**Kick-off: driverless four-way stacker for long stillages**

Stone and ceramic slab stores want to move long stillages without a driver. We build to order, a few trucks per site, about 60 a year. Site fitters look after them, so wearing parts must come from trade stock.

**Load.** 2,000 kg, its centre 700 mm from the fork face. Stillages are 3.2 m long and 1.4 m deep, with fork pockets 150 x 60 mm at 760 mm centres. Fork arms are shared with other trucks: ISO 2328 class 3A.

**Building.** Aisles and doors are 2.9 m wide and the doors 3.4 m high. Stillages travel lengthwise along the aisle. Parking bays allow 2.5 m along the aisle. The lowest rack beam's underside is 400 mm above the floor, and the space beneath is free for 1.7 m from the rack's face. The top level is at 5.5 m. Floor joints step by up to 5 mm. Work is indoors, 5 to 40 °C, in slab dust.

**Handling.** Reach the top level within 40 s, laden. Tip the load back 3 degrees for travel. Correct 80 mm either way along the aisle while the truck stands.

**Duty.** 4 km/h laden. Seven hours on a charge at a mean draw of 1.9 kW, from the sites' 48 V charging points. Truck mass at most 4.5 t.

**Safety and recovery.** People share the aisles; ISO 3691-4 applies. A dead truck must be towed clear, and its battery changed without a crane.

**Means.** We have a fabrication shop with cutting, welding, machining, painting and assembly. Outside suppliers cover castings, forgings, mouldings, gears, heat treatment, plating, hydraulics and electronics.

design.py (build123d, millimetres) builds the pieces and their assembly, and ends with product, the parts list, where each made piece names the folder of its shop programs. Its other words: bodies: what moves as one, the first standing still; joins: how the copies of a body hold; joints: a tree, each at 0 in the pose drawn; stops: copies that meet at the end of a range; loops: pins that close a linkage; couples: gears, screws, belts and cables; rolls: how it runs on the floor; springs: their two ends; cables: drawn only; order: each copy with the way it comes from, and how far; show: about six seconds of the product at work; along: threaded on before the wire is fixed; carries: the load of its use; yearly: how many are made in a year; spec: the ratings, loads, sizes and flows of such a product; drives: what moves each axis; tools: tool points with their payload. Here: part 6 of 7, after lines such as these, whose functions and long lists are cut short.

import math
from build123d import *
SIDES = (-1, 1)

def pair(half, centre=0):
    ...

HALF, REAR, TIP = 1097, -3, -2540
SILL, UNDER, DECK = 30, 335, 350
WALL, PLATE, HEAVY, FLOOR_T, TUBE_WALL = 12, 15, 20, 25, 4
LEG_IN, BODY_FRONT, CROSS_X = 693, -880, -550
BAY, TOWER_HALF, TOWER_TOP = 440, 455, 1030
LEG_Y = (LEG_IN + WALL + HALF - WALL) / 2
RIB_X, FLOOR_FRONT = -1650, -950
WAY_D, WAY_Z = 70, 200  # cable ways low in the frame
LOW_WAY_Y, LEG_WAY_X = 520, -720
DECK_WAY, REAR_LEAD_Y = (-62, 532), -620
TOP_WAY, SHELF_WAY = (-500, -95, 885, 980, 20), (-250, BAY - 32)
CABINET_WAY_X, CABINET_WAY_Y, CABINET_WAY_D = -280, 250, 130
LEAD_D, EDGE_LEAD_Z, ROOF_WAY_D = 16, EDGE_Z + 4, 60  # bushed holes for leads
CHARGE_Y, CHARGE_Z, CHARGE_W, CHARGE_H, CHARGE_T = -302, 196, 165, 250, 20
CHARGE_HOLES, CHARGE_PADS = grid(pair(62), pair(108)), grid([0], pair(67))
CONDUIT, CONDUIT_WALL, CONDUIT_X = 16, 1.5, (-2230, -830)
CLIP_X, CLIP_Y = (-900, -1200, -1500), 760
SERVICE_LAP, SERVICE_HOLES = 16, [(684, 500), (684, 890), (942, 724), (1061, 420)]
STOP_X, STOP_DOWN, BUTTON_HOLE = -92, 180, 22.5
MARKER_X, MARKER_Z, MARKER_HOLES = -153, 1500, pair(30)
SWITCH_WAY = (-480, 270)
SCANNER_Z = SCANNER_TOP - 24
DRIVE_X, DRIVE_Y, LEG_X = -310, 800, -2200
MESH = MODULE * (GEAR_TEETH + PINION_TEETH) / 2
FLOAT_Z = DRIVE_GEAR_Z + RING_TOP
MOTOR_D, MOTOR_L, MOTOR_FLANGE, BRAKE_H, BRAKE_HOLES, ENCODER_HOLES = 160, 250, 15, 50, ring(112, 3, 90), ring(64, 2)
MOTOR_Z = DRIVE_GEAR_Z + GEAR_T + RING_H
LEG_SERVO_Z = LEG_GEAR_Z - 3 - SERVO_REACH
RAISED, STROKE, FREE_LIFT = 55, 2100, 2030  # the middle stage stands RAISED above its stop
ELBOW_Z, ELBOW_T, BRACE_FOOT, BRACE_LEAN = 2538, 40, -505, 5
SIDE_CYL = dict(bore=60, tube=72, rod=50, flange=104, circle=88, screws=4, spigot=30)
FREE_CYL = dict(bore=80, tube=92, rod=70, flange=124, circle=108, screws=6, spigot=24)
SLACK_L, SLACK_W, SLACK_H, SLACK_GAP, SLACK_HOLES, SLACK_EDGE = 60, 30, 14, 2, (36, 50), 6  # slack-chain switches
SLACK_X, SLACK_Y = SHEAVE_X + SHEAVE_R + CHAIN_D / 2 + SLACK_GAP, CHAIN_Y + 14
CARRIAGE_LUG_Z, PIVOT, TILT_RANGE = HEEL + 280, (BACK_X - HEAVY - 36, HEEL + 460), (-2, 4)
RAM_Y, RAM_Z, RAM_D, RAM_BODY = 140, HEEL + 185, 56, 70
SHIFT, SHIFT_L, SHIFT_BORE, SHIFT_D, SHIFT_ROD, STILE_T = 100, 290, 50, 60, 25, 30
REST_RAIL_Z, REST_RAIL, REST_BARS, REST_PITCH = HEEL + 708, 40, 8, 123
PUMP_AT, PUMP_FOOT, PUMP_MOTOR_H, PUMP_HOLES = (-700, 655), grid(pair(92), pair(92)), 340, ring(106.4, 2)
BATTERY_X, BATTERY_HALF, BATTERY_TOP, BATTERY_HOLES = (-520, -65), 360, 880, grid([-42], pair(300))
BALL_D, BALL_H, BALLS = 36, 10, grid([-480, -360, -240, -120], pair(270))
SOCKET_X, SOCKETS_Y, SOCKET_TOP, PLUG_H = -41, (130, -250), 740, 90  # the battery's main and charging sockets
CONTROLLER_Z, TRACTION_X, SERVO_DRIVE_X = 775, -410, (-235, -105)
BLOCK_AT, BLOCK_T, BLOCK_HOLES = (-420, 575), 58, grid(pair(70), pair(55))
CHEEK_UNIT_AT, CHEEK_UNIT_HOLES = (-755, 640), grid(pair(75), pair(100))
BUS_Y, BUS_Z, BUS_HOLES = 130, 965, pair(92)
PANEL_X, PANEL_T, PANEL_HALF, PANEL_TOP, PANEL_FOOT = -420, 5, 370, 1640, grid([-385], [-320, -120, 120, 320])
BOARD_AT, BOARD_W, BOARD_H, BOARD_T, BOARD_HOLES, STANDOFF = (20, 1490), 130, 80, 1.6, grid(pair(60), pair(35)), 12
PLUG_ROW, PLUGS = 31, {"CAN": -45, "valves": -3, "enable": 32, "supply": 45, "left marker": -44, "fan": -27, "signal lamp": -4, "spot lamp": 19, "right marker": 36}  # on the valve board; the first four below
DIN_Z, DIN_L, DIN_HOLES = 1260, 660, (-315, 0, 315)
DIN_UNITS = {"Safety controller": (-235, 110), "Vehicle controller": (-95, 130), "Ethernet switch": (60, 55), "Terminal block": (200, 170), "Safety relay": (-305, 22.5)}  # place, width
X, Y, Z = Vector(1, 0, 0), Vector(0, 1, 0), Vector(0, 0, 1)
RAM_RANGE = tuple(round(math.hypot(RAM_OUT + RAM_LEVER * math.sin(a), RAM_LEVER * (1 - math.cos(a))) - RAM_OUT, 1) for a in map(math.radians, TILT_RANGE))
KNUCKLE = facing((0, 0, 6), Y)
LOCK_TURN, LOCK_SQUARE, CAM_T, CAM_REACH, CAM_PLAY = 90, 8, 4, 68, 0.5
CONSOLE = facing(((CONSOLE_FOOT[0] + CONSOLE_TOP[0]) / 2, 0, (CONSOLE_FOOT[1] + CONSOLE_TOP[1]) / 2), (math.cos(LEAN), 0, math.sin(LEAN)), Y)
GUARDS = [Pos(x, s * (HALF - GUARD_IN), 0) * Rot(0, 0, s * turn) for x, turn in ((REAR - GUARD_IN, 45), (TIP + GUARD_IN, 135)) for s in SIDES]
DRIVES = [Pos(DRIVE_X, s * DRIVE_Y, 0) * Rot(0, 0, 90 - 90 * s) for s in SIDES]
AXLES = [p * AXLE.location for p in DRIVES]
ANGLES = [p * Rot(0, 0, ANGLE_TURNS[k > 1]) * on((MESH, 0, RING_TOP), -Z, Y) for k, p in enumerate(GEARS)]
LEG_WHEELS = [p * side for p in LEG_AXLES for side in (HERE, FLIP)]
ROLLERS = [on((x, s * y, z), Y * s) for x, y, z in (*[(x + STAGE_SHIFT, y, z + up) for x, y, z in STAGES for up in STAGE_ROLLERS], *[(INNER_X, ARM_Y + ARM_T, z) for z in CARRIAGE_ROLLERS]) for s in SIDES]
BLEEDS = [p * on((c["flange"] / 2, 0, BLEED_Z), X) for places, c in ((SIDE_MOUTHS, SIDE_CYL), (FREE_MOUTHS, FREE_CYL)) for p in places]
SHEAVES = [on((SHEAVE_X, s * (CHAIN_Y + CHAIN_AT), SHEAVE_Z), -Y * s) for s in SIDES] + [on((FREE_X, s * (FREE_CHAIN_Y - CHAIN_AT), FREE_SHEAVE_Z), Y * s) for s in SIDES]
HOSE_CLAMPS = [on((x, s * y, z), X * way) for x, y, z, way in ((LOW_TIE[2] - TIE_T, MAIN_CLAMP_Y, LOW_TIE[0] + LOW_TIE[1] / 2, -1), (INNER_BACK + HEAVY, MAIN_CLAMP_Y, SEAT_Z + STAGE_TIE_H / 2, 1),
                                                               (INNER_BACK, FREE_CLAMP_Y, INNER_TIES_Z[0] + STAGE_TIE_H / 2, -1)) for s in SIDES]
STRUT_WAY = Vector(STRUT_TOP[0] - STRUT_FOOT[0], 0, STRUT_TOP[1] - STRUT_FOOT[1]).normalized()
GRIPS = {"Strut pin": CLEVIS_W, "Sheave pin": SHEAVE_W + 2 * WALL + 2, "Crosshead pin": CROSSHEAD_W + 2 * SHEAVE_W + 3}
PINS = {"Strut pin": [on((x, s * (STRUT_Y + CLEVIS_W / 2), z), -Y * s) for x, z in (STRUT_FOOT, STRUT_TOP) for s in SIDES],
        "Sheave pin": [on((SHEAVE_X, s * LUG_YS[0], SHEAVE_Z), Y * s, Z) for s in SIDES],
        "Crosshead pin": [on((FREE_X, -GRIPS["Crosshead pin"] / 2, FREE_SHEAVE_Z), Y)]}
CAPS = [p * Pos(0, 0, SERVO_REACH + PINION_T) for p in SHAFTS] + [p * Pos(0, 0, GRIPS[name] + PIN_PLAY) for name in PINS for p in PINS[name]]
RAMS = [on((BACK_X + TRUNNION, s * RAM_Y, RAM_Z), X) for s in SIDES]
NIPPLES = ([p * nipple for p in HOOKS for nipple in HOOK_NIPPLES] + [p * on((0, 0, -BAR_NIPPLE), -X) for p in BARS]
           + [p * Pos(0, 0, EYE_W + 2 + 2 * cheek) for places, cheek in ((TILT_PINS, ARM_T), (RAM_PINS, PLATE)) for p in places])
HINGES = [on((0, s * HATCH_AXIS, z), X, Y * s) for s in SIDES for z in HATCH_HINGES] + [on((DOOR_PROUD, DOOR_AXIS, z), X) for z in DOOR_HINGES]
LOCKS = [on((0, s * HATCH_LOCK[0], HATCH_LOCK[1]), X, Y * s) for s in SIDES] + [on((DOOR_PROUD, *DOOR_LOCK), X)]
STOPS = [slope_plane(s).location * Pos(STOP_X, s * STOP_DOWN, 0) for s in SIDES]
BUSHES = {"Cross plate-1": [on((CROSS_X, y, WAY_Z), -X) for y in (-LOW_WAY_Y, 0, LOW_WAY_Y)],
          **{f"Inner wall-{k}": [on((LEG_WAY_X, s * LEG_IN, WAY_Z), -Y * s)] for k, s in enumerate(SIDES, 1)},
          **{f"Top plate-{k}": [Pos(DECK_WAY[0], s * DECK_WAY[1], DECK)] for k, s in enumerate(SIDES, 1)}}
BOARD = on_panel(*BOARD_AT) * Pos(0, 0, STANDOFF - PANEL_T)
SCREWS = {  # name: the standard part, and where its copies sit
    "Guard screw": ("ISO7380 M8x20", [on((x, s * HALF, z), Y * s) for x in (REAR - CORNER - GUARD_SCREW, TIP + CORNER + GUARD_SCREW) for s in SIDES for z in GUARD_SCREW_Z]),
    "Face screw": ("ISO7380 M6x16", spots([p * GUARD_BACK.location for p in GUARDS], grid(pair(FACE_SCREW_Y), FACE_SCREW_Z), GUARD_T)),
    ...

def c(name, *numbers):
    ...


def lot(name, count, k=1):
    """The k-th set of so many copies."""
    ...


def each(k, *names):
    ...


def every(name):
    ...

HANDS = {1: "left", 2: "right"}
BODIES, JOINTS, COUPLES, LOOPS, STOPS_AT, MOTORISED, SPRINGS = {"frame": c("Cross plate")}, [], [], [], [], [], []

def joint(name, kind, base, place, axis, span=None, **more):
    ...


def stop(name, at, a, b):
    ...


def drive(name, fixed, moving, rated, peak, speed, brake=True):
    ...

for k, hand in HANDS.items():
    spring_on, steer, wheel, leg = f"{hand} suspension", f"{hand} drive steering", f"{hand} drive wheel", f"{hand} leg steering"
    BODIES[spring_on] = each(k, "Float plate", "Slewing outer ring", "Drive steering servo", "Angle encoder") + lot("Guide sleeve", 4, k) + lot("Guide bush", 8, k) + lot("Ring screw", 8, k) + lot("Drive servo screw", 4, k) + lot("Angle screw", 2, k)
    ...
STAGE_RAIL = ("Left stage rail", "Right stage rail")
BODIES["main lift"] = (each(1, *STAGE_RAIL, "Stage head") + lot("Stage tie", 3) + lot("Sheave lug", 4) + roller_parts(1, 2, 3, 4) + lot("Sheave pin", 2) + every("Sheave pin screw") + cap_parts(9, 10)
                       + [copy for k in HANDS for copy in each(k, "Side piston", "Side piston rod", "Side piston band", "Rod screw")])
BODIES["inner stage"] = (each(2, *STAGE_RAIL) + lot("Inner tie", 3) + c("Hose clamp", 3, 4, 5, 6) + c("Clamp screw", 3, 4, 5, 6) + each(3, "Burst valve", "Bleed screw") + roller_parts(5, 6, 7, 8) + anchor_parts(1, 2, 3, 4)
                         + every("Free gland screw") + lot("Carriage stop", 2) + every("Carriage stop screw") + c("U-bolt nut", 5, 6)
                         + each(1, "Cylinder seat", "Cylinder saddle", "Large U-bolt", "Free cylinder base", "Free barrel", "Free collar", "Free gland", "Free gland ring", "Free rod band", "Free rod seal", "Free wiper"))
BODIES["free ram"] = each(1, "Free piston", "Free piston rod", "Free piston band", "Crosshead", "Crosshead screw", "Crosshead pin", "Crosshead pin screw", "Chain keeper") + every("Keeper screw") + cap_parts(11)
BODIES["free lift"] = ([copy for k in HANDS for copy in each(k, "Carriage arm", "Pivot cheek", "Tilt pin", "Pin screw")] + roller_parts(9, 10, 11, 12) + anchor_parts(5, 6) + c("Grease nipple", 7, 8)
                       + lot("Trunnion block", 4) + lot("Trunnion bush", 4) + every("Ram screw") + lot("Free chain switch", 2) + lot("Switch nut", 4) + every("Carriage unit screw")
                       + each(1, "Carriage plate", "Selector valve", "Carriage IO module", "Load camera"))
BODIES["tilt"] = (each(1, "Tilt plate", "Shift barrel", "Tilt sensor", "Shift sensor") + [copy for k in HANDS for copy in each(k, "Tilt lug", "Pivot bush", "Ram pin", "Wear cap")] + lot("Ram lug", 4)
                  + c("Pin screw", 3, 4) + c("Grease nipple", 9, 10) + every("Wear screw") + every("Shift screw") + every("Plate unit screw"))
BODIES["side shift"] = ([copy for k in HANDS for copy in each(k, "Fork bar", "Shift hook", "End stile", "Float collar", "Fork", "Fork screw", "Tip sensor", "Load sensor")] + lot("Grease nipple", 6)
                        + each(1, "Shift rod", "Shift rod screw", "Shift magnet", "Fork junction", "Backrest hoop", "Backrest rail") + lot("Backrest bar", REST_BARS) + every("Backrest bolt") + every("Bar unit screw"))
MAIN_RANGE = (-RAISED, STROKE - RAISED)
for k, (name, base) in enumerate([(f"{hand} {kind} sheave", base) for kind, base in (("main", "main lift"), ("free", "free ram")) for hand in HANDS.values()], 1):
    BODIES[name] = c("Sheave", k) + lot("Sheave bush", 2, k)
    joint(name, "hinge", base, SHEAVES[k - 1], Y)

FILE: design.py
for k, base in enumerate(["main lift"] * 4 + ["inner stage"] * 4 + ["free lift"] * 4, 1):
    BODIES[f"mast roller {k}"] = c("Roller outer ring", k)
    joint(f"mast roller {k}", "hinge", base, ROLLERS[k - 1], Y)
for k, hand in HANDS.items():
    BODIES[f"{hand} tilt cylinder"], BODIES[f"{hand} tilt ram"] = each(k, "Tilt barrel"), each(k, "Tilt rod", "Eye bush")
    LOOPS.append({"between": ["tilt", f"{hand} tilt ram"], "at": [PIVOT[0], SIDES[k - 1] * RAM_Y, RAM_Z], "axis": list(Y)})
    joint(f"{hand} tilt cylinder", "hinge", "free lift", RAMS[k - 1], Y)
    joint(f"{hand} tilt ram", "slide", f"{hand} tilt cylinder", RAMS[k - 1], -X, RAM_RANGE)
    for at in RAM_RANGE:
        stop(f"{hand} tilt ram", at, *each(k, "Tilt rod", "Tilt barrel"))
for at, end in zip(MAIN_RANGE, ("Side cylinder base-1", "Side gland-1")):
    stop("main lift", at, "Side piston-1", end)
for at, end in ((-FREE_LIFT / 2, "Free cylinder base-1"), (0, "Free gland-1")):
    stop("free ram", at, "Free piston-1", end)
for at in pair(SHIFT):
    stop("side shift", at, "Shift rod-1", "Shift barrel-1")
DOORS = [(f"{hand} hatch", f"Hatch-{k}", f"Hatch cam-{k}", f"Hood back-{k}", f"Hatch stop-{k}", (180, f"Lock-{k}", "Battery panel-1")) for k, hand in HANDS.items()]
DOORS.append(("cabinet door", "Cabinet door-1", "Door cam-1", "Door frame-1", "Door frame-1", (185, "Door leaf-5", "Fixed leaf-5")))
for k, (name, door, cam, jamb, seat, wide) in enumerate(DOORS, 1):
    way = 1 if k == 1 else -1  # the left hatch is hung the other way round
    BODIES[name] = [door, *lot("Door leaf", 2, k), *lot("Nut plate", 2, k), *lot("Hinge screw", 4, k), *each(k, "Lock", "Panel nut")]
    BODIES[name + " lock"] = [cam, *each(k, "Lock core", "Cam screw")]
    joint(name, "hinge", "frame", HINGES[2 * k - 1] * KNUCKLE.location, Z * way, (0, wide[0]), after={name + " lock": LOCK_TURN}, holds_by=[cam, jamb])
    joint(name + " lock", "hinge", name, LOCKS[k - 1], -X if k == 2 else X, (0, LOCK_TURN), holds_by=each(k, "Lock core", "Lock"))
    stop(name, 0, door, seat)
    stop(name, *wide)
    for at in (0, LOCK_TURN):
        stop(name + " lock", at, *each(k, "Lock core", "Lock"))
BODIES["cabinet door"] += each(1, "Console", "Display", "Display glass") + lot("Console cheek", 2) + lot("Console button", 2) + c("Panel nut", 6, 7) + every("Display screw")
# The pump gives 22 l/min at 180 bar, and the relief opens at 190. The ratings are less 7% for seals, sheaves and rollers.
# Laden, the free lift needs 139 bar and the main lift 163, so the free lift always runs out first.
# Each pair of cylinders is named by its left one, and the brake of a cylinder is its load-holding valve
drive("main lift", "Side barrel-1", "Side piston rod-1", 65700, 69400, 95)  # two plungers of 50
drive("free lift", "Free barrel-1", "Free piston rod-1", 32200, 34000, 190)  # a plunger of 70, halved by the chains
drive("tilt", "Tilt barrel-1", "Tilt rod-1", 22700, 23900, 1)  # two bores of 56, 275 below the pins
drive("side shift", "Shift barrel-1", "Shift rod-1", 24600, 26000, 40)  # the rod side of 50/25; laden, the greased caps hold back 13 kN, and 21 as they break away

# ---- Joins; welds are MAG fillets, but for the bevelled ones of the shift hooks, cylinder bases and roller stubs
JOINS = []


def join(how, first, *others):
    JOINS.extend([first, other, how] for other in others)


join("weld", "Cross plate-1", *each(1, "Mast floor", "Rear floor", "Battery shelf", "Tower top"))
join("weld", "Rear wall-1", "Rear floor-1", "Battery shelf-1", *c("Tow boss", 5, 6))
join("weld", "Tower top-1", "Cleat-3")
join("weld", "Battery shelf-1", "Battery sill-1", *lot("Battery guide", 2))
join("press", "Battery shelf-1", *lot("Ball unit", len(BALLS)))
join("glue", "Cross plate-1", *lot("Battery buffer", 2))
for k in HANDS:
    join("rests", f"Battery plug-{k}", "Battery-1")  # it stands in its socket, where the contact springs grip it
join("press", "Mast floor-1", *lot("Mast dowel", 2))
join("glue", "Rating plate-1", "Rear wall-1")

for k in HANDS:
    join("weld", "Cross plate-1", *each(k, "Bulkhead", "Mast cheek", "Inner wall", "Side wall"))
    join("weld", f"Bulkhead-{k}", *each(1, "Rear floor", "Rear wall", "Battery shelf", "Tower top"), *lot("Panel tab", 2, k))
    join("weld", f"Mast cheek-{k}", "Mast floor-1", f"Front plate-{k}")
    join("weld", f"Inner wall-{k}", *each(k, "Front plate", "Nose plate", "Leg rib", "Leg sole"))
    join("weld", f"Side wall-{k}", *each(k, "Leg rib", "Leg sole", "Tow boss", "Conduit"))
    join("weld", f"Nose plate-{k}", f"Tow boss-{k + 2}")
    join("glue", f"Leg sole-{k}", *lot("Cable clip", len(CLIP_X), k))
    join("press", f"Conduit-{k}", *lot("Conduit bush", 2, k))
    join("weld", f"Top plate-{k}", *each(k, "Inner wall", "Side wall", "Nose plate", "Front plate", "Bulkhead", "Mast cheek", "Module pad", "Cleat"), "Rear wall-1")
    join("weld", f"Top plate-{k}", *lot("Rod boss", 4, k))
    join("weld", f"Cabinet post-{k}", "Tower top-1", "Roof beam-1")
    join("glue", f"Drive rim-{k}", f"Drive tyre-{k}")  # a tyre maker casts the tread onto the blasted, primed core, where it bonds
    join("press", f"Traction rotor-{k}", *each(k, "Gearbox pinion", "Brake disc"))  # k6 seats; keys carry the torque
    join("weld", f"Float plate-{k}", *lot("Guide sleeve", 4, k))  # a fillet round the flange and one under the plate
    for r in range(4 * k - 3, 4 * k + 1):
        join("press", f"Guide sleeve-{r}", *lot("Guide bush", 2, r))
    join("weld", f"Module plate-{k}", f"Servo bracket-{k}")
    join("press", f"Module plate-{k}", *lot("Module dowel", 2, k))
    join("weld", f"Turntable-{k}", f"Wheel web-{k}")
    join("press", f"Leg axle-{k}", f"Wheel web-{k}")
    join("weld", f"Outer rail-{k}", *each(k, "Mast elbow", "Mast foot", "Mast pad", "Clamp plate"), *each(1, "Mast sill", "Low tie", "Middle tie", "Top band", "Top shelf"))
    join("weld", f"Mast foot-{k}", "Mast sill-1")
    join("weld", f"Strut lug-{k}", "Top shelf-1", f"Mast brace-{k}")
    join("weld", f"Mast elbow-{k}", f"Mast brace-{k}")
    join("weld", f"{STAGE_RAIL[k - 1]}-1", *c("Roller stub", k, k + 2), *lot("Stage tie", 3), "Stage head-1")
    join("weld", f"{STAGE_RAIL[k - 1]}-2", *c("Roller stub", k + 4, k + 6), *lot("Inner tie", 3), "Cylinder seat-1")
    join("weld", "Stage head-1", *lot("Sheave lug", 2, k))
    join("weld", "Inner tie-1", f"Chain lug-{k}")
    join("weld", "Inner tie-2", f"Chain lug-{k + 2}")
    join("weld", "Carriage plate-1", *each(k, "Carriage arm", "Pivot cheek"), f"Chain lug-{k + 4}")
    join("weld", f"Carriage arm-{k}", *c("Roller stub", k + 8, k + 10))
    join("weld", f"Side barrel-{k}", *each(k, "Side cylinder base", "Side collar"))
    join("weld", f"Strut tube-{k}", *each(k, "Clevis", "Strut sleeve"))
    join("weld", f"Strut rod-{k}", f"Clevis-{k + 2}")
    join("weld", f"Strut shoe-{k}", f"Shoe lug-{k}")
    join("weld", "Tilt plate-1", f"Tilt lug-{k}", *lot("Ram lug", 2, k))
    join("press", *each(k, "Tilt lug", "Pivot bush"))
    join("press", *each(k, "Tilt rod", "Eye bush"))
    join("weld", f"Fork bar-{k}", f"Shift hook-{k}", *lot("End stile", 2))
    join("weld", f"{HANDS[k].title()} hood-1", *each(k, "Hood front", "Hood back"), *lot("Panel tab", 2, k + 2))
    join("weld", *each(k, "Hood back", "Hatch stop"))
    join("weld", f"Hood front-{k}", *lot("Weld nut", len(SERVICE_HOLES), k))
    join("weld", f"Console cheek-{k}", "Console-1", "Cabinet door-1")
    join("weld", f"Head cheek-{k}", "Head shell-1")
    join("weld", ("Tank end-1", "Tank front-1")[k - 1], "Tank shell-1", "Tank back-1", "Tank floor-1")
for k in range(1, 5):
    join("weld", f"Guard panel-{k}", *each(k, "Guard wall", "Guard roof", "Guard lip"))
    join("weld", f"Guard wall-{k}", f"Guard roof-{k}")
    join("glue", f"Leg hub-{k}", f"Leg tyre-{k}")  # cast on and bonded like the drive treads
    join("press", f"Leg hub-{k}", *lot("Bearing outer ring", 2, k))
    join("press", f"Sheave-{k}", *lot("Sheave bush", 2, k))
    join("press", *each(k, "Trunnion block", "Trunnion bush"))
    join("press", "Equipment panel-1", f"Standoff-{k}")  # self-clinching
for k in range(1, len(ROLLERS) + 1):
    join("press", f"Roller stub-{k}", *each(k, "Roller inner ring", "Thrust pad"))
join("weld", "Top band-1", "Top shelf-1")
join("weld", "Inner tie-2", "Cylinder saddle-1")
join("weld", "Free barrel-1", "Free cylinder base-1", "Free collar-1")
join("weld", "Backrest rail-1", "Backrest hoop-1", *lot("Backrest bar", REST_BARS))
join("weld", "Backrest hoop-1", *lot("Backrest bar", REST_BARS))
join("weld", "Cabinet shell-1", "Cabinet front-1", "Door frame-1", "Hanger-1")
join("weld", "Signal post-1", "Signal base-1", "Lamp shelf-1", "Head floor-1")
join("weld", "Head floor-1", "Head shell-1")
join("weld", "Tank floor-1", "Tank shell-1", "Tank back-1")
join("weld", "Tank shell-1", "Tank back-1", "Tank flange-1")
join("weld", "Tank baffle-1", "Tank back-1", "Tank floor-1")
join("weld", "Tank front-1", *lot("Tank boss", 2))
BUSHED = [(wall, place) for wall, places in BUSHES.items() for place in places]
for k, (wall, _) in enumerate(BUSHED, 1):
    join("press", wall, f"Cable bush-{k}")
join("press", "Tower top-1", *lot("Large cable bush", 3))
join("press", "Roof beam-1", "Roof cable bush-1")
for k, wall in enumerate(("Side wall-1", "Side wall-2", "Rear wall-1", "Signal post-1", "Cabinet shell-1", "Cabinet shell-1"), 1):
    join("press", wall, f"Small cable bush-{k}")
for k in HANDS:
    for wall, kind in ((f"Bulkhead-{k}", "Bulkhead"), (f"Mast cheek-{k}", "Cheek"), (f"Leg rib-{k}", "Rib"), ("Battery shelf-1", "Shelf")):
        join("glue", wall, f"{kind} edging-{k}")
join("clamp", "DIN rail-1", *each(1, *DIN_UNITS))


# ---- Order of assembly
def put(what, way=None, travel=None, **more):
    return {"put": [what] if isinstance(what, str) else what, **({"from": list(Vector(way).normalized()), "travel": travel} if way is not None else {}), **more}


def out(place):
    return Plane(place).z_dir


def screw_in(name, numbers=None):
    """Steps for these screws, one for each direction."""
    size, places = SCREWS[name]
    ways = {}
    for copy in numbers or every(name):
        ways.setdefault(tuple(round(v, 6) + 0 for v in out(places[int(copy.rpartition("-")[2]) - 1])), []).append(copy)
    return [put(group, way, int(size.split("x")[1]) + 2) for way, group in ways.items()]


def group(name, steps, way=None, travel=None, **more):
    return [{"group": name, "steps": steps}, put("@" + name, way, travel, **more)]


def capped(m):
    return [put(f"End cap-{m}", out(CAPS[m - 1]), 10), *screw_in("Cap screw", c("Cap screw", m))]


def pinned(name, k, cap):
    return [put(f"{name}-{k}", -out(PINS[name][k - 1]), GRIPS[name] + 2), *capped(cap)]


def stubs(*numbers):
    return [put(f"Roller stub-{k}", out(ROLLERS[k - 1]), 15) for k in numbers]


def rollers(*numbers):
    return [step for k in numbers for step in (put(each(k, "Roller inner ring", "Roller outer ring"), out(ROLLERS[k - 1]), 26), put(f"Pad shim-{k}", out(ROLLERS[k - 1]), 5), put(f"Thrust pad-{k}", out(ROLLERS[k - 1]), 14))]


def anchored(name, k, nut):
    return [*group(f"anchor {nut}", [put(f"{name}-{k}"), put(f"Anchor lock nut-{nut}", -Z, 120)], Z, 100), put(f"Anchor nut-{nut}", -Z, 38)]


def clamped(k):
    return [put(lot("Hose clamp", 2, k), out(HOSE_CLAMPS[2 * k - 1]), 20), *screw_in("Clamp screw", lot("Clamp screw", 2, k))]


def frame_steps():
    steps = [put("Cross plate-1"), put("Mast floor-1", -X, 50), put("Rear floor-1", X, 50)]
    for k, s in zip(HANDS, SIDES):
        steps += [put(f"Bulkhead-{k}", Y * s, 50), put(f"Mast cheek-{k}", Y * s, 50), put(f"Front plate-{k}", -X, 50), put(f"Inner wall-{k}", -X, 50),
                  *group(f"nose {k}", [put(f"Nose plate-{k}"), put(f"Tow boss-{k + 2}", X, 20)], -X, 50), put(f"Leg rib-{k}", Z, 320), put(f"Leg sole-{k}", -Z, 50),
                  *group(f"side wall {k}", [put(f"Side wall-{k}"), put(each(k, "Tow boss", "Conduit"), -Y * s, 20)], Y * s, 50)]
    steps += [*group("rear wall", [put("Rear wall-1"), put(c("Tow boss", 5, 6), -X, 20)], X, 50), put("Battery shelf-1", X, 550), put(lot("Battery guide", 2) + c("Battery sill"), Z, 30), put(lot("Panel tab", 4), X, 50)]
    for k, s in zip(HANDS, SIDES):
        steps += group(f"top plate {k}", [put(f"Top plate-{k}"), put(f"Module pad-{k}", -Z, 30), put(f"Cleat-{k}", Z, 30), put(lot("Rod boss", 4, k), Z, 30)], Z, 720)
    return steps + [put("Tower top-1", Z, 50), put("Cleat-3", Z, 30), put(lot("Cabinet post", 2), Z, 50), put("Roof beam-1", Z, 50)]


def lining_steps():
    steps = [put(f"Cable bush-{k}", out(place), 15) for k, (_, place) in enumerate(BUSHED, 1)]
    for k, s in zip(HANDS, SIDES):
        steps += [put(each(k, "Bulkhead edging", "Cheek edging"), Y * s, 25), put(f"Rib edging-{k}", path=[[-30, 0, 0], [0, 0, -280]]),
                  put(f"Small cable bush-{k}", path=[[0, -190 * s, 0], [-130, 0, 0], [0, 0, -60]]),
                  *[put(f"Cable clip-{len(CLIP_X) * (k - 1) + n}", path=[[0, 0, 5], [0, s * (LEG_Y - CLIP_Y), 0], [hole - x, 0, 0], [0, 0, -60]]) for n, (x, hole) in enumerate(zip(CLIP_X, (-850, -1380, -1380)), 1)],
                  put(f"Conduit bush-{2 * k - 1}", path=[[-12, 0, 0], [0, 0, -130]]), put(f"Conduit bush-{2 * k}", path=[[12, 0, 0], [0, -180 * s, 0], [0, 0, -130]]),
                  put(f"Tow plug-{k}", Y * s, 15), put(f"Tow plug-{k + 2}", -X, 15)]
    steps += [put(c("Tow plug", 5, 6), X, 15), put(lot("Mast dowel", 2), Z, 25), put(lot("Ball unit", len(BALLS)), path=[[0, 0, 45], [520, 0, 0]]), put(lot("Battery buffer", 2), X, 20)]
    return steps + [put(lot("Shelf edging", 2), Z, 25), put(lot("Large cable bush", 3), Z, 15), put("Roof cable bush-1", -Z, 15), put("Small cable bush-3", path=[[-15, 0, 0], [0, 0, -60]])]


def guard_steps(k):
    way = Plane(GUARDS[k - 1]).x_dir
    scanner = [put(f"Scanner bracket-{k}"), put(each(k, "Scanner", "Scanner optic"), -Z, 20), *screw_in("Scanner screw", lot("Scanner screw", 2, k))]
    guard = [put(f"Guard panel-{k}"), put(f"Guard wall-{k}", way, 30), put(f"Guard roof-{k}", way, 230), put(f"Guard lip-{k}", way, 30), *group(f"scanner {k}", scanner, -way, 180), *screw_in("Bracket screw", lot("Bracket screw", 2, k))]
    return [put(f"Guard frame-{k}", -Z, 320), *screw_in("Guard screw", lot("Guard screw", 2, k)), put(lot("Guard shim", 2, k), way, 10), *group(f"guard {k}", guard, way, 30), *screw_in("Face screw", lot("Face screw", 4, k))]


def angle_steps(m):
    return [put(each(m, "Angle encoder", "Angle pinion"), -Z, 10), *screw_in("Angle screw", lot("Angle screw", 2, m))]


def drive_steps(k):
    side, bushes = out(AXLES[k - 1]), lot("Guide bush", 8, k)
    unit = [put(each(k, "Gearbox case", "Gearbox pinion", "Gearbox layshaft", "Gearbox axle")), *group(f"drive wheel {k}", [put(f"Drive rim-{k}"), put(f"Drive tyre-{k}", side, 115)], -side, 180),
            *screw_in("Wheel bolt", lot("Wheel bolt", 5, k)), put(f"Steering gear-{k}", Z, 40), put(each(k, "Slewing inner ring", "Slewing outer ring"), Z, 15),
            put(each(k, "Traction stator", "Traction rotor"), Z, 75), *screw_in("Motor screw", lot("Motor screw", 8, k)), put(each(k, "Brake", "Brake disc"), Z, 70), *screw_in("Brake screw", lot("Brake screw", 3, k)),
            put(f"Traction encoder-{k}", Z, 20), *screw_in("Encoder screw", lot("Encoder screw", 2, k))]
    plate = [put(f"Float plate-{k}"), put(lot("Guide sleeve", 4, k), Z, 90), put(bushes[::2], -Z, 35), put(bushes[1::2], Z, 35),
             put(each(k, "Drive steering servo", "Drive servo shaft"), Z, 90), *screw_in("Drive servo screw", lot("Drive servo screw", 4, k)), *angle_steps(k)]
    module = [*unit, *group(f"float plate {k}", plate, Z, 420), *screw_in("Ring screw", lot("Ring screw", 8, k)), put(f"Steering pinion-{k}", -Z, 35), *capped(k)]
    return [put(lot("Guide rod", 4, k), Z, 30), *group(f"drive module {k}", module, Z, 600), put(lot("Wheel spring", 4, k), Z, 120), put(lot("Spring cap", 4, k), Z, 15), *screw_in("Spring screw", lot("Spring screw", 4, k))]


def leg_steps(k):
    unit = [put(f"Turntable-{k}"), put(f"Wheel web-{k}", -Z, 30), put(f"Leg axle-{k}", Y, 130)]
    for w in (2 * k - 1, 2 * k):
        way = out(LEG_WHEELS[w - 1])
        wheel = [put(f"Leg hub-{w}"), put(f"Leg tyre-{w}", way, 85), put(each(2 * w - 1, "Bearing inner ring", "Bearing outer ring"), -way, 20), put(f"Bearing spacer-{w}", way, 70),
                 put(each(2 * w, "Bearing inner ring", "Bearing outer ring"), way, 20)]
        unit += [*group(f"leg wheel {w}", wheel, way, 90), put(f"Axle cap-{w}", way, 10), *screw_in("Axle screw", c("Axle screw", w))]
    unit += [put(f"Steering gear-{k + 2}", Z, 40), put(each(k + 2, "Slewing inner ring", "Slewing outer ring"), Z, 15), *screw_in("Turntable screw", lot("Turntable screw", 8, k))]
    plate = [put(f"Module plate-{k}"), put(f"Servo bracket-{k}", -Z, 30), put(each(k, "Leg steering servo", "Leg servo shaft"), -Z, 90), *screw_in("Leg servo screw", lot("Leg servo screw", 4, k)),
             put(lot("Module dowel", 2, k), Z, 25), *angle_steps(k + 2)]
    unit += [*group(f"module plate {k}", plate, path=[[0, 0, 14], [240, 0, 0]]), *screw_in("Ring screw", lot("Ring screw", 8, k + 2)), put(f"Steering pinion-{k + 2}", Z, 90), *capped(k + 2)]
    return group(f"leg module {k}", unit, -Z, 320) + screw_in("Module screw", lot("Module screw", 6, k))


def cylinder_steps(kind, k, length, size, bleed):
    name = lambda part: f"{kind} {part}-{k}"
    ram = [put(name("piston rod")), put(name("piston"), -Z, 30), put(name("piston band"), in_place="opened")]
    gland = [put(name("gland")), put(name("gland ring"), -Z, 50), put(name("rod band"), in_place="opened"), put(name("rod seal"), Z, 25), put(name("wiper"), Z, 15)]
    return [put(name("barrel")), put(name("cylinder base"), -Z, 15), put(name("collar"), Z, 25), *group(f"{kind} ram {k}", ram, Z, length),
            *group(f"{kind} gland {k}", gland, Z, 1200), *screw_in(f"{kind} gland screw", lot(f"{kind} gland screw", size["screws"], k)), put(f"Bleed screw-{bleed}", out(BLEEDS[bleed - 1]), 15)]


def sheave(k, way, travel):
    return group(f"sheave {k}", [put(f"Sheave-{k}"), put(f"Sheave bush-{2 * k - 1}", -out(SHEAVES[k - 1]), 45), put(f"Sheave bush-{2 * k}", out(SHEAVES[k - 1]), 45)], way, travel)


def rail(k, stage):
    return group(f"rail {k} of stage {stage}", [put(f"{STAGE_RAIL[k - 1]}-{stage}"), *stubs(k + 4 * stage - 4, k + 4 * stage - 2)], -X, 50)


def ram_steps(k):
    steps = [put(each(k, "Tilt barrel", "Tilt rod")), put(f"Eye bush-{k}", Y, 45)]
    for n, way in zip((2 * k - 1, 2 * k), SIDES):
        steps += group(f"trunnion {n}", [put(f"Trunnion block-{n}"), put(f"Trunnion bush-{n}", Y, 25)], Y * way * SIDES[k - 1], 25)
    return group(f"tilt cylinder {k}", steps, X, 120)


def switch_steps(k):
    return [*group(f"chain switch {k}", [put(f"Free chain switch-{k}"), put(f"Switch nut-{2 * k - 1}", X, 40)], -X, 40), put(f"Switch nut-{2 * k}", X, 15)]


def mast_steps():
    outer = [put("Middle tie-1")]
    for k, s in zip(HANDS, SIDES):
        outer += group(f"outer rail {k}", [put(f"Outer rail-{k}"), put(each(k, "Mast foot", "Mast pad"), Y * s, 30), put(f"Clamp plate-{k}", X, 30)], -X, 50)
    outer += [put("Mast sill-1", X, 80), put("Low tie-1", X, 320), put(lot("Mast elbow", 2), X, 150), put("Top shelf-1", X, 180), put("Top band-1", Z, 90), put(lot("Strut lug", 2), X, 80), put(lot("Mast brace", 2), X, 120),
              *[put(f"Lifting eye-{k}", Y * s, 22) for k, s in zip(HANDS, SIDES)], put(lot("Slack chain switch", 2), -Z, 20), *screw_in("Main switch screw"), *clamped(1)]
    middle = [put("Stage head-1"), put(lot("Sheave lug", 4), -Z, 30), *rail(1, 1), *rail(2, 1), put(lot("Stage tie", 3), X, 50), *rollers(1, 2, 3, 4)]
    inner = [put("Inner tie-1"), *rail(1, 2), *rail(2, 2), put(c("Inner tie", 2, 3), X, 30), put("Cylinder seat-1", X, 140), put(c("Chain lug", 1, 2), X, 30),
             put(c("Chain lug", 3, 4) + c("Cylinder saddle"), -X, 30), *rollers(5, 6, 7, 8), *clamped(2), *clamped(3), *[step for k in (1, 2, 3, 4) for step in anchored("Chain anchor", k, k)]]
    carriage = [put("Carriage plate-1"), *[step for k, s in zip(HANDS, SIDES) for step in group(f"arm {k}", [put(f"Carriage arm-{k}"), *stubs(k + 8, k + 10)], Y * s, 30)], put(lot("Pivot cheek", 2), -X, 30),
                put(c("Chain lug", 5, 6), X, 30), *rollers(9, 10, 11, 12), *ram_steps(1), *ram_steps(2), *screw_in("Ram screw"), put(["Selector valve-1", "Carriage IO module-1"], X, 120), put("Load camera-1", -X, 30),
                *screw_in("Carriage unit screw"), *anchored("Chain anchor", 5, 5), *anchored("Chain anchor", 6, 6), *switch_steps(1), *switch_steps(2)]
    free = (cylinder_steps("Free", 1, 160, FREE_CYL, 3)
            + [put("Crosshead-1", Z, 20), *screw_in("Crosshead screw"), *sheave(3, -Y, 20), *sheave(4, Y, 20), *pinned("Crosshead pin", 1, 11), *screw_in("Crosshead pin screw"),
               put("Chain keeper-1", Z, 20), *screw_in("Keeper screw")])
    inner += [*group("carriage", carriage, Z, 850), *[put(f"Carriage stop-{k}", -Y * s, 40) for k, s in zip(HANDS, SIDES)], *screw_in("Carriage stop screw"),
              *group("free cylinder", free, path=[[0, 0, 25], [-4, 0, 0], [0, 0, 2500]]), put("Large U-bolt-1", -X, 160), put(c("U-bolt nut", 5, 6), X, 15), put("Burst valve-3", X, 70)]
    for k, s in zip(HANDS, SIDES):
        middle += [*sheave(k, -Z, 130), *pinned("Sheave pin", k, k + 8), *screw_in("Sheave pin screw", c("Sheave pin screw", k))]
        outer += [*group(f"side cylinder {k}", cylinder_steps("Side", k, 2250, SIDE_CYL, k), Z, 3000), put(f"Burst valve-{k}", -Y * s, 20), put(f"Clamp saddle-{k}", X, 130), put(f"U-bolt-{k}", -Y * s, 120),
                  put(lot("U-bolt nut", 2, k), Y * s, 15), *group(f"anchor block {k}", [put(f"Anchor block-{k}"), *anchored("Long chain anchor", k, k + 6)], Z, 200), *screw_in("Anchor bolt", lot("Anchor bolt", 2, k))]
    return outer + group("stages", middle + group("inner stage", inner, -Z, 3200), Z, 3000) + screw_in("Rod screw")


def strut_steps(k):
    lower = [put(f"Strut tube-{k}"), put(f"Clevis-{k}", -STRUT_WAY, 30), put(f"Strut sleeve-{k}", STRUT_WAY, 30)]
    upper = [put(f"Strut rod-{k}"), put(f"Clevis-{k + 2}", STRUT_WAY, 30), put(f"Strut nut-{k}", -STRUT_WAY, 80)]
    return [*group(f"strut {k}", lower + group(f"strut top {k}", upper, STRUT_WAY, 80), Y.cross(STRUT_WAY), 130), *pinned("Strut pin", k, k + 4), *pinned("Strut pin", k + 2, k + 6)]


def nipples(*numbers):
    return [put(f"Grease nipple-{k}", out(NIPPLES[k - 1]), 10) for k in numbers]


def fork_steps():
    plate = [put("Tilt plate-1"), put(lot("Tilt lug", 2) + lot("Ram lug", 4), X, 30), put(lot("Pivot bush", 2), Y, 45), put("Wear cap-1", -Z, 40), put("Wear cap-2", Z, 40), *screw_in("Wear screw"),
             put("Tilt sensor-1", X, 20), *screw_in("Plate unit screw", c("Plate unit screw", 1, 2))]
    pins = [put(each(k, "Tilt pin", "Ram pin"), Y * s, 95) for k, s in zip(HANDS, SIDES)] + screw_in("Pin screw") + nipples(7, 8, 9, 10)
    frame = [put("End stile-1"), *[step for k in HANDS for step in group(f"fork bar {k}", [put(f"Fork bar-{k}"), put(f"Shift hook-{k}", X, 30)], Y, 30)], put("End stile-2", Y, 30), *nipples(1, 2, 3, 4, 5, 6),
             put(each(1, "Shift magnet", "Fork junction") + lot("Load sensor", 2), Z, 20), *screw_in("Bar unit screw"), put("Float collar-1", -Y, 20)]
    rest = [put("Backrest hoop-1"), put("Backrest rail-1", -X, 80), put(lot("Backrest bar", REST_BARS), -X, 60)]
    return [*group("tilt plate", plate, -X, 120), *pins, *group("fork frame", frame, Y, 1100), put("Shift sensor-1", -X, 60), *screw_in("Plate unit screw", c("Plate unit screw", 3, 4)), put(["Shift barrel-1", "Shift rod-1"], -X, 70),
            *screw_in("Shift screw"), put("Fork-1", -Y, 240), put("Fork-2", Y, 240), *screw_in("Fork screw"), put(lot("Tip sensor", 2), -X, 35), *group("backrest", rest, -X, 1700), *screw_in("Backrest bolt"),
            put("Float collar-2", Y, 30), *screw_in("Shift rod screw")]


def locked(k, cam):
    return [put(each(k, "Lock", "Lock core"), X, 25), put(f"Panel nut-{k}", -X, 22), put(cam, -X, 20), *screw_in("Cam screw", c("Cam screw", k))]


def hinged(*numbers):
    return [put(each(k, "Fixed leaf", "Door leaf"), X, 15) for k in numbers]


def hood_steps(k):
    way = out(STOPS[k - 1])
    hood = [put(f"{HANDS[k].title()} hood-1"), put(f"Hood front-{k}", -X, 20), put(lot("Weld nut", len(SERVICE_HOLES), k), X, 10), put(f"Hood back-{k}", X, 20), put(f"Hatch stop-{k}", -X, 20), put(lot("Panel tab", 2, k + 2), -Z, 50),
            put(f"Stop button-{k}", way, 50), put(f"Panel nut-{k + 3}", -way, 45),
            put(f"Hatch-{k}", X, 20), *locked(k, f"Hatch cam-{k}"), *hinged(2 * k - 1, 2 * k), put(lot("Nut plate", 2, k) + lot("Nut plate", 2, k + 3), -X, 20),
            *screw_in("Hinge screw", lot("Hinge screw", 4, k) + lot("Hinge screw", 4, k + 3))]
    return [*group(f"hood {k}", hood, Y * SIDES[k - 1], 720), put(lot("Hood screw", 2, k), path=[[0, -80 * SIDES[k - 1], 0], [160, 0, 0]]), *screw_in("Cleat screw", lot("Cleat screw", 2, k)),
            put(f"Service cover-{k}", -X, 20), *screw_in("Cover screw", lot("Cover screw", len(SERVICE_HOLES), k))]


def cabinet_steps():
    panel = [put("Equipment panel-1"), put(lot("Standoff", 4), -X, 15), put(each(1, "Computer", "Router", "DIN rail", "Valve board"), X, 20), *screw_in("Computer screw"), *screw_in("Rail screw"), *screw_in("Board screw"),
             put("Vehicle controller-1", -Y, 320), put("Safety controller-1", -Y, 170), put("Safety relay-1", -Y, 50), put("Ethernet switch-1", Y, 320), put("Terminal block-1", Y, 230)]
    shell = [put("Cabinet shell-1"), put("Cabinet front-1", -X, 20), put("Door frame-1", X, 20), put("Fan-1", X, 20), put("Marker lamp-1", -Y, 20), put("Marker lamp-2", Y, 20), *screw_in("Shell screw"),
             put("Antenna-1", Z, 20), put("Panel nut-8", -Z, 20), put("Hanger-1", Y, 20), put(c("Small cable bush", 5, 6), Z, 10)]
    return [*group("equipment", panel, Z, 680), *screw_in("Panel foot screw"), *group("cabinet", shell, Z, 680), *screw_in("Cleat screw", lot("Cleat screw", 2, 3)),
            *[step for k in HANDS for step in group(f"shoe {k}", [put(f"Strut shoe-{k}"), put(f"Shoe lug-{k}", Z, 20)], Z, 20)], *screw_in("Shoe screw")]


def door_steps():
    way = CONSOLE.z_dir
    niche = [put("Console-1"), put("Console cheek-1", -Y, 20), put("Console cheek-2", Y, 20)]
    door = [put("Cabinet door-1"), *group("console", niche, -X, 30), put(["Display-1", "Display glass-1"], path=[list(way * 38), [90, 0, 0]]), *screw_in("Display screw"),
            put(lot("Console button", 2), way, 50), put(c("Panel nut", 6, 7), -way, 45), *locked(3, "Door cam-1"), put(lot("Nut plate", 2, 3), -X, 20)]
    return [put(lot("Nut plate", 2, 6), path=[[-1, 0, 0], [0, 90, 0], [100, 0, 0]]), *group("cabinet door", door, path=[[0, -20, 0], [140, 0, 0]]), put(lot("Hinge block", 2), X, 25), *hinged(5, 6), *screw_in("Hinge screw", lot("Hinge screw", 4, 3)), *screw_in("Hinge block screw")]


def signal_steps():
    head = [put("Head shell-1"), put("Head cheek-1", -X, 20), put("Head cheek-2", X, 20)]
    post = [put("Signal post-1"), put("Signal base-1", -Z, 20), put("Lamp shelf-1", -Y, 20), put("Head floor-1", Z, 20), *group("head", head, Z, 20), put("Small cable bush-4", -Y, 10), put("Navigation lidar-1", Z, 20), put("Spot lamp-1", Y, 20),
            *screw_in("Sensor screw", lot("Sensor screw", 4)), put(each(1, "Lamp base", "Green lamp tier", "Blue lamp tier"), -Y, 90), *screw_in("Lamp screw")]
    return [*group("signal post", post, Z, 30), *screw_in("Signal screw"), put("Whip antenna-1", Z, 25)]


def power_steps():
    steps = [put(c("Traction controller", k) + lot("Steering drive", 2, k) + names, Y * s, 30) for k, s, names in zip(HANDS, SIDES, (each(1, "Pump controller", "Valve block"), each(1, "DC converter", "Main contactor", "Main fuse")))]
    return steps + [*screw_in("Controller screw"), *screw_in("Valve block screw"), *screw_in("Switchgear screw"), put(lot("Bus block", 2), X, 30), *screw_in("Bus screw")]


def hydraulic_steps():
    front = [put("Tank front-1"), put(lot("Tank boss", 2), X, 10)]
    tank = [put("Tank shell-1"), put("Tank back-1", Y, 20), put("Tank baffle-1", -Z, 300), put("Tank end-1", X, 20), *group("tank front", front, -X, 20), put("Tank floor-1", -Z, 20), put("Tank flange-1", Z, 20),
            put(each(1, "Drain plug", "Sight glass"), -X, 15), put(each(1, "Return filter", "Suction strainer"), Z, 380), *screw_in("Filter screw")]
    return [put("Pump motor-1", Z, 50), *screw_in("Pump screw", lot("Pump screw", 4)), put("Gear pump-1", Z, 40), *screw_in("Pump screw", c("Pump screw", 5, 6)), *group("tank", tank, Z, 50), *screw_in("Tank screw")]


def both(steps):
    return [step for k in HANDS for step in steps(k)]


ORDER = [
    *frame_steps(), *lining_steps(), *power_steps(), *both(leg_steps), *both(drive_steps), *[step for k in range(1, 5) for step in guard_steps(k)],
    put("Side safety edge-1", -Y, 30), put("Side safety edge-2", Y, 30), put(each(1, "Rear safety edge", "Rating plate"), X, 30), *screw_in("Edge screw"),
    *group("charger", [put("Charging plate-1"), put(lot("Charging pad", 2), X, 40), put(lot("Charging nut", 2), -X, 30)], X, 30), *screw_in("Charger screw"), put("Static strap-1", -Z, 20), *screw_in("Strap screw"),
    *cabinet_steps(), put("Height encoder-1", Z, 30), *screw_in("Draw-wire screw"),
    *group("mast", mast_steps(), Z, 1700), *screw_in("Foot screw"), put(lot("Mast shim", 2), Z, 140), *screw_in("Pad screw"), *both(strut_steps), *signal_steps(), *fork_steps(),
    *hydraulic_steps(), *both(hood_steps), put("Battery-1", X, 540), *screw_in("Battery screw"), *screw_in("Battery stop screw"), put(lot("Battery plug", 2), Z, 55), *door_steps(),
    *group("battery panel", [put("Battery panel-1"), put(lot("Pocket pull", 2), X, 25), *screw_in("Pull screw")], X, 30), *screw_in("Panel screw"),
]


# ---- Cables, hoses and chains
# Supply rails:
#   48 V, 355 A: battery > battery plug, which isolates the truck > main fuse 355 A > main contactor > two bus blocks, 120 mm2. The vehicle controller holds the sum of the drives under 350 A.
#   The charging pads feed the battery's own charging socket, 150 A, 35 mm2.
#   24 V, 25 A: DC converter, fed ahead of the contactor from the fuse holder's 20 A tap, back by the right traction controller's minus > fused terminal strip > controllers, computer, router, switch, valve board, sensors.
#   24 V, 6 A, for the valve coils alone: valve board > both contacts of the safety relay > back to the board's coil rail.
# Loads:
#   Traction motors, 80 A, 200 A peak: a traction controller each, 16 mm2 behind 80 A; it also switches the 24 V brake, 1.3 A, and reads one output of the encoder.
#   Steering servos, 20 A, 40 A peak: a steering drive each, behind 25 A; one hybrid cable carries 4 mm2 phases and the absolute encoder's lines.
#   Pump motor, 200 A, 350 A peak: pump controller, behind 200 A, three cores of 50 mm2, with a lead to its encoder.
#   Valve block solenoids, 1 A each, signal lamp, spot lamp, marker lamps and fan: outputs of the valve board, which listens on CAN.
#   Selector valve, load camera, tilt and shift sensors, the free lift's slack-chain switches and, through the fork junction, the load and tip sensors: carriage IO module, on one hybrid cable over the mast's sheaves.
#   Battery management: CAN of the vehicle controller. Lidar, display and router: computer and Ethernet switch.
#   Stop buttons, four scanners, three safety edges, console buttons, slack-chain switches, both traction encoders' second outputs, four angle encoders and the height encoder:
#   inputs of the safety controller, the right side's by way of the terminal strip. It picks the scanners' fields by speed and direction, limits speed by height, allows sideways travel only with the load just above the legs, and passes these readings to the vehicle controller.
#   It drops the contactor's coil, the safe-torque-off pair in the drives' CAN cable and the safety relay: the drives go dead, the brakes close, and springs shut the lowering and holding valves, whatever the board does.
CABLES = []
POWER, SIGNAL, SAFETY, HOSE, CHAIN = "#e8711a plastic", "#4b4f54 plastic", "#e8c21a plastic", "black rubber", "blackened steel"


def cable(d, finish, *route, side=1):
    """A route of (x, y, z) or (x, y, z, bend radius); a name changes the body that carries the points after it."""
    body, marks = "frame", []
    for item in route:
        if isinstance(item, str):
            body = item
        else:
            x, y, z, *radius = item
            marks.append((body, Vector(x, side * y, z), radius[0] if radius else 3.4 * d))
    ways = [(b[1] - a[1]).normalized() for a, b in zip(marks, marks[1:])]
    through = [(*marks[0][:2], ways[0])]
    for (body, at, radius), before, after in zip(marks[1:], ways, ways[1:]):
        cut = radius * math.tan(math.radians(before.get_angle(after)) / 2)
        through += [(body, at - before * cut, before), (body, at + after * cut, after)]
    through.append((*marks[-1][:2], ways[-1]))
    kept = [p for p, q in zip(through, through[1:]) if (p[1] - q[1]).length > 0.5] + through[-1:]
    CABLES.append({"d": d, "finish": finish, "through": [[body, [round(v, 1) for v in at], [round(v, 3) for v in way]] for body, at, way in kept]})


def point(place, x, y, z):
    return tuple((place * Pos(x, y, z)).position)


BUS_FACE, BUS_END, PLUG_TOP, OVER_BATTERY = CROSS_X + HEAVY + 50, BUS_Y + 80, SOCKET_TOP + PLUG_H, BATTERY_TOP + 20
TRACTION_TOP, SERVO_DRIVE_TOP, SERVO_DRIVE_FOOT, CHEEK_TOP, CHEEK_FOOT = CONTROLLER_Z + 78, CONTROLLER_Z + 64, CONTROLLER_Z - 56, CHEEK_UNIT_AT[1] + 94, CHEEK_UNIT_AT[1] - 86
SWITCH_TOP, SWITCH_FOOT, SOCKET_Y = BLOCK_AT[1] + 47, BLOCK_AT[1] - 39, TOWER_HALF + 30
DIN_FOOT, DIN_FACE, IN_CONDUIT = DIN_Z - 50, PANEL_X + 100, HALF - WALL - CONDUIT / 2
LANE_Z, UPPER_LANE_Z, LANE_PITCH, CLIP_Z = 930, 942, 12, SILL + WALL + 7.5


def plug(name, out=10):
    return point(BOARD, PLUGS[name], PLUG_ROW * (1 if list(PLUGS).index(name) > 3 else -1), BOARD_T + out)


def lane(k):
    """The k-th of the leads that run side by side from the DIN rail down into the tower and out through its wall; it ends at x, y."""
    x, y = CABINET_WAY_X + 42 - LANE_PITCH * k, CABINET_WAY_Y - 36 + 9 * k
    return [(PANEL_X + 55, y, DIN_FOOT), (PANEL_X + 55, y, DIN_FOOT - 35), (x, y, TOWER_TOP + 40), (x, y, LANE_Z)], x, DECK_WAY[1] - 14 + LANE_PITCH * k


def below_deck(k, z):
    """Lane k, on down the tower's rear corner and through the deck."""
    start, x, y = lane(k)
    return [*start, (x, y, LANE_Z), (DECK_WAY[0] + 12, y, LANE_Z), (DECK_WAY[0] + 12, y, z)], y


def upper_lane(k):
    """The k-th of the encoders' leads, which lie on top of the lanes; it ends at x."""
    x, y = CABINET_WAY_X + 30 - LANE_PITCH * k, CABINET_WAY_Y + 14 + 9 * k
    return [(PANEL_X + 65, y, DIN_FOOT), (PANEL_X + 65, y, DIN_FOOT - 35), (x, y, TOWER_TOP + 40), (x, y, UPPER_LANE_Z)], x


for k, s in zip(HANDS, SIDES):
    hand, drive_at, rear, tip = HANDS[k], DRIVES[k - 1], GUARDS[1], GUARDS[3]
    steer, outward = f"{hand} drive steering", lambda x, z: (DRIVE_X + s * x, DRIVE_Y, z)
    # 48 V to the drives
    cable(18, POWER, (-505, BUS_END, BUS_Z), (-505, 290, BUS_Z), (-462, 400, 945), (-462, SOCKET_Y, 945), (-462, SOCKET_Y, TRACTION_TOP), side=s)
    for x, y, z in ((SERVO_DRIVE_X[0] + 30, 160, 955), (SERVO_DRIVE_X[1] - 25, 140, 970)):
        cable(10, POWER, (BUS_FACE, y, z), (x, y, z), (x, SOCKET_Y, z), (x, SOCKET_Y, SERVO_DRIVE_TOP), side=s)
    # Traction motor, encoder and brake: torsion cable comes down near the steering axis, and twists 160 degrees a metre at most
    cable(18, POWER, (-432, SOCKET_Y + 15, TRACTION_TOP), (-432, SOCKET_Y + 15, 990), (DRIVE_X, DRIVE_Y - 22, 990), (DRIVE_X, DRIVE_Y - 22, 880), steer, outward(93, 790), outward(93, MOTOR_Z + MOTOR_L - 8), side=s)
    cable(7, SIGNAL, (-408, SOCKET_Y + 20, TRACTION_TOP), (-408, SOCKET_Y + 20, 1010), (DRIVE_X, DRIVE_Y, 1010), (DRIVE_X, DRIVE_Y, 900), steer, outward(0, MOTOR_Z + MOTOR_L + BRAKE_H + 40), side=s)
    cable(6, SIGNAL, (-396, SOCKET_Y + 20, TRACTION_TOP), (-396, SOCKET_Y + 20, 965), (DRIVE_X - s * 22, DRIVE_Y - 60, 965), (DRIVE_X - s * 22, DRIVE_Y - 60, 900), steer, outward(-50, 820), outward(-50, MOTOR_Z + MOTOR_L + BRAKE_H), side=s)
    # Steering servos
    x = SERVO_DRIVE_X[0]
    cable(10, POWER, (x, SOCKET_Y + 8, SERVO_DRIVE_TOP), (x, SOCKET_Y + 8, 900), (DRIVE_X, DRIVE_Y - MESH, 900), f"{hand} suspension", (DRIVE_X, DRIVE_Y - MESH, FLOAT_Z + HEAVY + 300), side=s)
    x, z = DECK_WAY[0] - 12, LEG_SERVO_Z - 52
    cable(10, POWER, (x, SOCKET_Y, SERVO_DRIVE_FOOT), (x, SOCKET_Y, 620), (x, LOW_WAY_Y - 6, 500), (x, LOW_WAY_Y - 6, WAY_Z + 16), (LEG_WAY_X, LOW_WAY_Y - 6, WAY_Z + 16), (LEG_WAY_X, CLIP_Y - 4, WAY_Z + 16),
          (CLIP_X[0] + 60, CLIP_Y - 4, CLIP_Z), (CLIP_X[-1] - 45, CLIP_Y - 4, CLIP_Z), (RIB_X + 45, LEG_Y, z), (LEG_X + MESH + 280, LEG_Y, z), side=s)
    # Safe speed and steering angles
    start, x = upper_lane(0)
    cable(6, SAFETY, *start, (x, 600, UPPER_LANE_Z), (DRIVE_X + 17, DRIVE_Y, 960), (DRIVE_X + 17, DRIVE_Y, 900), steer, (DRIVE_X + 17, DRIVE_Y, MOTOR_Z + MOTOR_L + BRAKE_H + 30), side=s)
    (start, x), socket = upper_lane(1), point(ANGLES[1], 0, 45, 20)
    cable(6, SAFETY, *start, (x, 580, UPPER_LANE_Z), (-50, 580, UPPER_LANE_Z), (-50, 580, DECK + 5), (-50, 1075, DECK + 5), (-200, 1075, DECK + 5), f"{hand} suspension", (DRIVE_X, 1075, socket[2]), socket, side=s)
    (start, x), (x1, y) = upper_lane(2), (DECK_WAY[0] - 12, DECK_WAY[1])
    down = [*start, (x, y, UPPER_LANE_Z), (x1, y, UPPER_LANE_Z), (x1, y, WAY_Z + 16), (LEG_WAY_X + 14, y, WAY_Z + 16), (LEG_WAY_X + 14, CLIP_Y + 5, WAY_Z + 16), (CLIP_X[0] + 60, CLIP_Y + 5, CLIP_Z), (CLIP_X[-1] - 35, CLIP_Y + 5, CLIP_Z)]
    cable(6, SAFETY, *[(a, s * b, high) for a, b, high in down], *[(a, s * LEG_Y + 95, 225) for a in pair(45, RIB_X)[::-1]], point(ANGLES[k + 1], 0, 90, 20), point(ANGLES[k + 1], 0, 45, 20))
    # Slack-chain switch of the main lift
    (x, y), z = SWITCH_WAY, ELBOW_Z - SLACK_H / 2
    cable(5, "black rubber", (SLACK_X + SLACK_L, SLACK_Y, z), (x, SLACK_Y, z), (x, y, z - 90), (x, y, PANEL_TOP + 22), (DIN_FACE + 24, y, PANEL_TOP + 22), (DIN_FACE + 24, y, DIN_Z + 20), (DIN_FACE, y, DIN_Z + 20), side=s)
    # Scanners, side edge and stop button
    down, y = below_deck(0, WAY_Z)
    cable(7, SAFETY, *down, (LEG_WAY_X, y, WAY_Z), (LEG_WAY_X, 985, WAY_Z), (CONDUIT_X[1] + 50, IN_CONDUIT, SCANNER_Z), (CONDUIT_X[0] - 25, IN_CONDUIT, SCANNER_Z), point(tip, -40, 0, SCANNER_Z), point(tip, 43, 0, SCANNER_Z), side=s)
    down, y = below_deck(1, WAY_Z - 14)
    cable(6, SAFETY, *down, (LEG_WAY_X, y, WAY_Z - 14), (LEG_WAY_X, 780, WAY_Z - 14), (LEG_WAY_X, 1000, EDGE_LEAD_Z), (LEG_WAY_X, HALF, EDGE_LEAD_Z), side=s)
    down, y = below_deck(3, SCANNER_Z)
    cable(7, SAFETY, *down, (DECK_WAY[0] + 12, 820, SCANNER_Z), point(rear, -42, 0, SCANNER_Z), point(rear, 43, 0, SCANNER_Z), side=s)
    start, x, y = lane(4)
    cable(6, SAFETY, *start, (x, 700, LANE_Z), (STOP_X, 720, LANE_Z), (STOP_X, 720, 800), point(STOPS[1], 0, 0, -100), point(STOPS[1], 0, 0, -46), side=s)
    # CAN and safe torque off, from drive to drive
    start, x, y = lane(7)
    cable(8, SIGNAL, *start, (x, 380, LANE_Z), (-365, 440, LANE_Z), (-365, SOCKET_Y, LANE_Z), (-365, SOCKET_Y, TRACTION_TOP), side=s)
    for a, z, b in ((-348, TRACTION_TOP, SERVO_DRIVE_X[0] - 28), (SERVO_DRIVE_X[0] + 15, SERVO_DRIVE_TOP, SERVO_DRIVE_X[1])):
        cable(8, SIGNAL, (a, SOCKET_Y + 12, z), (a, SOCKET_Y + 12, 885), (b, SOCKET_Y + 12, 885), (b, SOCKET_Y + 12, SERVO_DRIVE_TOP), side=s)
    cable(4, SIGNAL, plug(f"{hand} marker"), plug(f"{hand} marker", 60), (MARKER_X, s * 150, MARKER_Z), (MARKER_X, s * TOWER_HALF, MARKER_Z))

# Battery, fuse, contactor and charging pads
minus, plus = pair(20, SOCKETS_Y[0])
cable(20, POWER, (SOCKET_X, plus, PLUG_TOP), (SOCKET_X, plus, OVER_BATTERY + 24), (-302, 330, OVER_BATTERY), (-302, 520, OVER_BATTERY), (-302, 520, 700), (-345, SOCKET_Y + 5, SWITCH_TOP))
cable(20, POWER, (-372, SOCKET_Y, BLOCK_AT[1]), (-458, SOCKET_Y, BLOCK_AT[1]))
cable(20, POWER, (-496, SOCKET_Y + 20, SWITCH_TOP), (-496, SOCKET_Y + 20, 650), (-496, 535, 720), (-482, 535, 908), (-482, 380, 908), (-380, 200, 908), (-380, 90, BUS_Z - 8), (BUS_FACE, 90, BUS_Z - 8))
cable(20, POWER, (SOCKET_X, minus, PLUG_TOP), (SOCKET_X, minus, OVER_BATTERY + 24), (-200, minus, OVER_BATTERY + 24), (-400, -90, BUS_Z - 8), (BUS_FACE, -90, BUS_Z - 8))
for x in (-517, -493):
    cable(20, POWER, (x, 80 - BUS_Y, BUS_Z), (x, BUS_Y - 80, BUS_Z))

for (_, v), x, y, z in zip(CHARGE_PADS, pair(16, SHELF_WAY[0]), pair(18, SOCKETS_Y[1])[::-1], (OVER_BATTERY + 12, OVER_BATTERY - 4)):
    cable(12, POWER, (REAR - 24, CHARGE_Y, CHARGE_Z + v), (x, CHARGE_Y, CHARGE_Z + v), (x, -SHELF_WAY[1], CHARGE_Z + v), (x, -SHELF_WAY[1], z), (SOCKET_X, y, z), (SOCKET_X, y, PLUG_TOP))
cable(7, SIGNAL, (PANEL_X + 55, -60, DIN_FOOT), (PANEL_X + 55, -60, DIN_FOOT - 35), (-250, -30, TOWER_TOP + 40), (-250, -30, 970), (-110, -30, 950), (-110, -30, BATTERY_TOP + 12))
down, y = below_deck(2, EDGE_LEAD_Z)
cable(6, SAFETY, *down, (DECK_WAY[0] + 12, -REAR_LEAD_Y, EDGE_LEAD_Z), (REAR, -REAR_LEAD_Y, EDGE_LEAD_Z), side=-1)
start, x, y = lane(2)
PAST_CONTROLLER = [(-382, 420, 905), (-382, 535, 905), (-382, 535, 720)]
cable(6, SAFETY, *start, (x, 290, LANE_Z), (x, 340, 915), (-340, 360, 915), *PAST_CONTROLLER, (-475, 535, 680), (-475, 515, SWITCH_TOP))

# Pump, converter and valves
for tap, turn, x, y, z in ((196, -430, -700, 500, 916), (178, -408, -740, 520, 896)):
    cable(14, POWER, (BUS_FACE, tap, BUS_Z - 10), (turn, tap, BUS_Z - 10), (turn, 300, z), (-484, 400, z), (-484, y, z), (x, y, z), (x, y, CHEEK_TOP), side=-1)
for x, z in ((-780, 405), (-760, 425), (-740, 445)):  # three phases
    cable(14, POWER, (x, 495, CHEEK_FOOT), (x, 495, z), (-598, 495, z), (-598, PUMP_AT[1] - 40, z), side=-1)
cable(7, SIGNAL, (-820, 510, CHEEK_FOOT), (-820, 510, 480), (-820, PUMP_AT[1], 480), (PUMP_AT[0] - 95, PUMP_AT[1], 480), side=-1)
cable(10, POWER, (-350, SOCKET_Y, SWITCH_FOOT), (-350, SOCKET_Y, 420), (-700, SOCKET_Y, 420), (-700, SOCKET_Y, CHEEK_FOOT))
cable(7, POWER, (-470, SOCKET_Y - 10, CONTROLLER_Z - 70), (-470, SOCKET_Y - 10, 665), (CHEEK_UNIT_AT[0] + 85, SOCKET_Y - 10, 665))  # the converter's return
start, x, y = lane(5)
for s, d in ((-1, 8), (1, 10)):  # CAN to the pump controller; 24 V from the converter
    cable(d, SIGNAL, *start, (x, 560, LANE_Z), (-800, 560, LANE_Z), (-800, 500, 850), (-800, 500, CHEEK_TOP), side=s)
start, x, y = lane(6)
down = [(-215, start[2][1], 1350), (x, start[2][1], 1100), start[3], (x, 330, LANE_Z), (x, 370, 905), *PAST_CONTROLLER, (-382, 500, BLOCK_AT[1] + 68)]
cable(8, SIGNAL, plug("valves"), plug("valves", 240), *[(a, -b, z) for a, b, z in down])
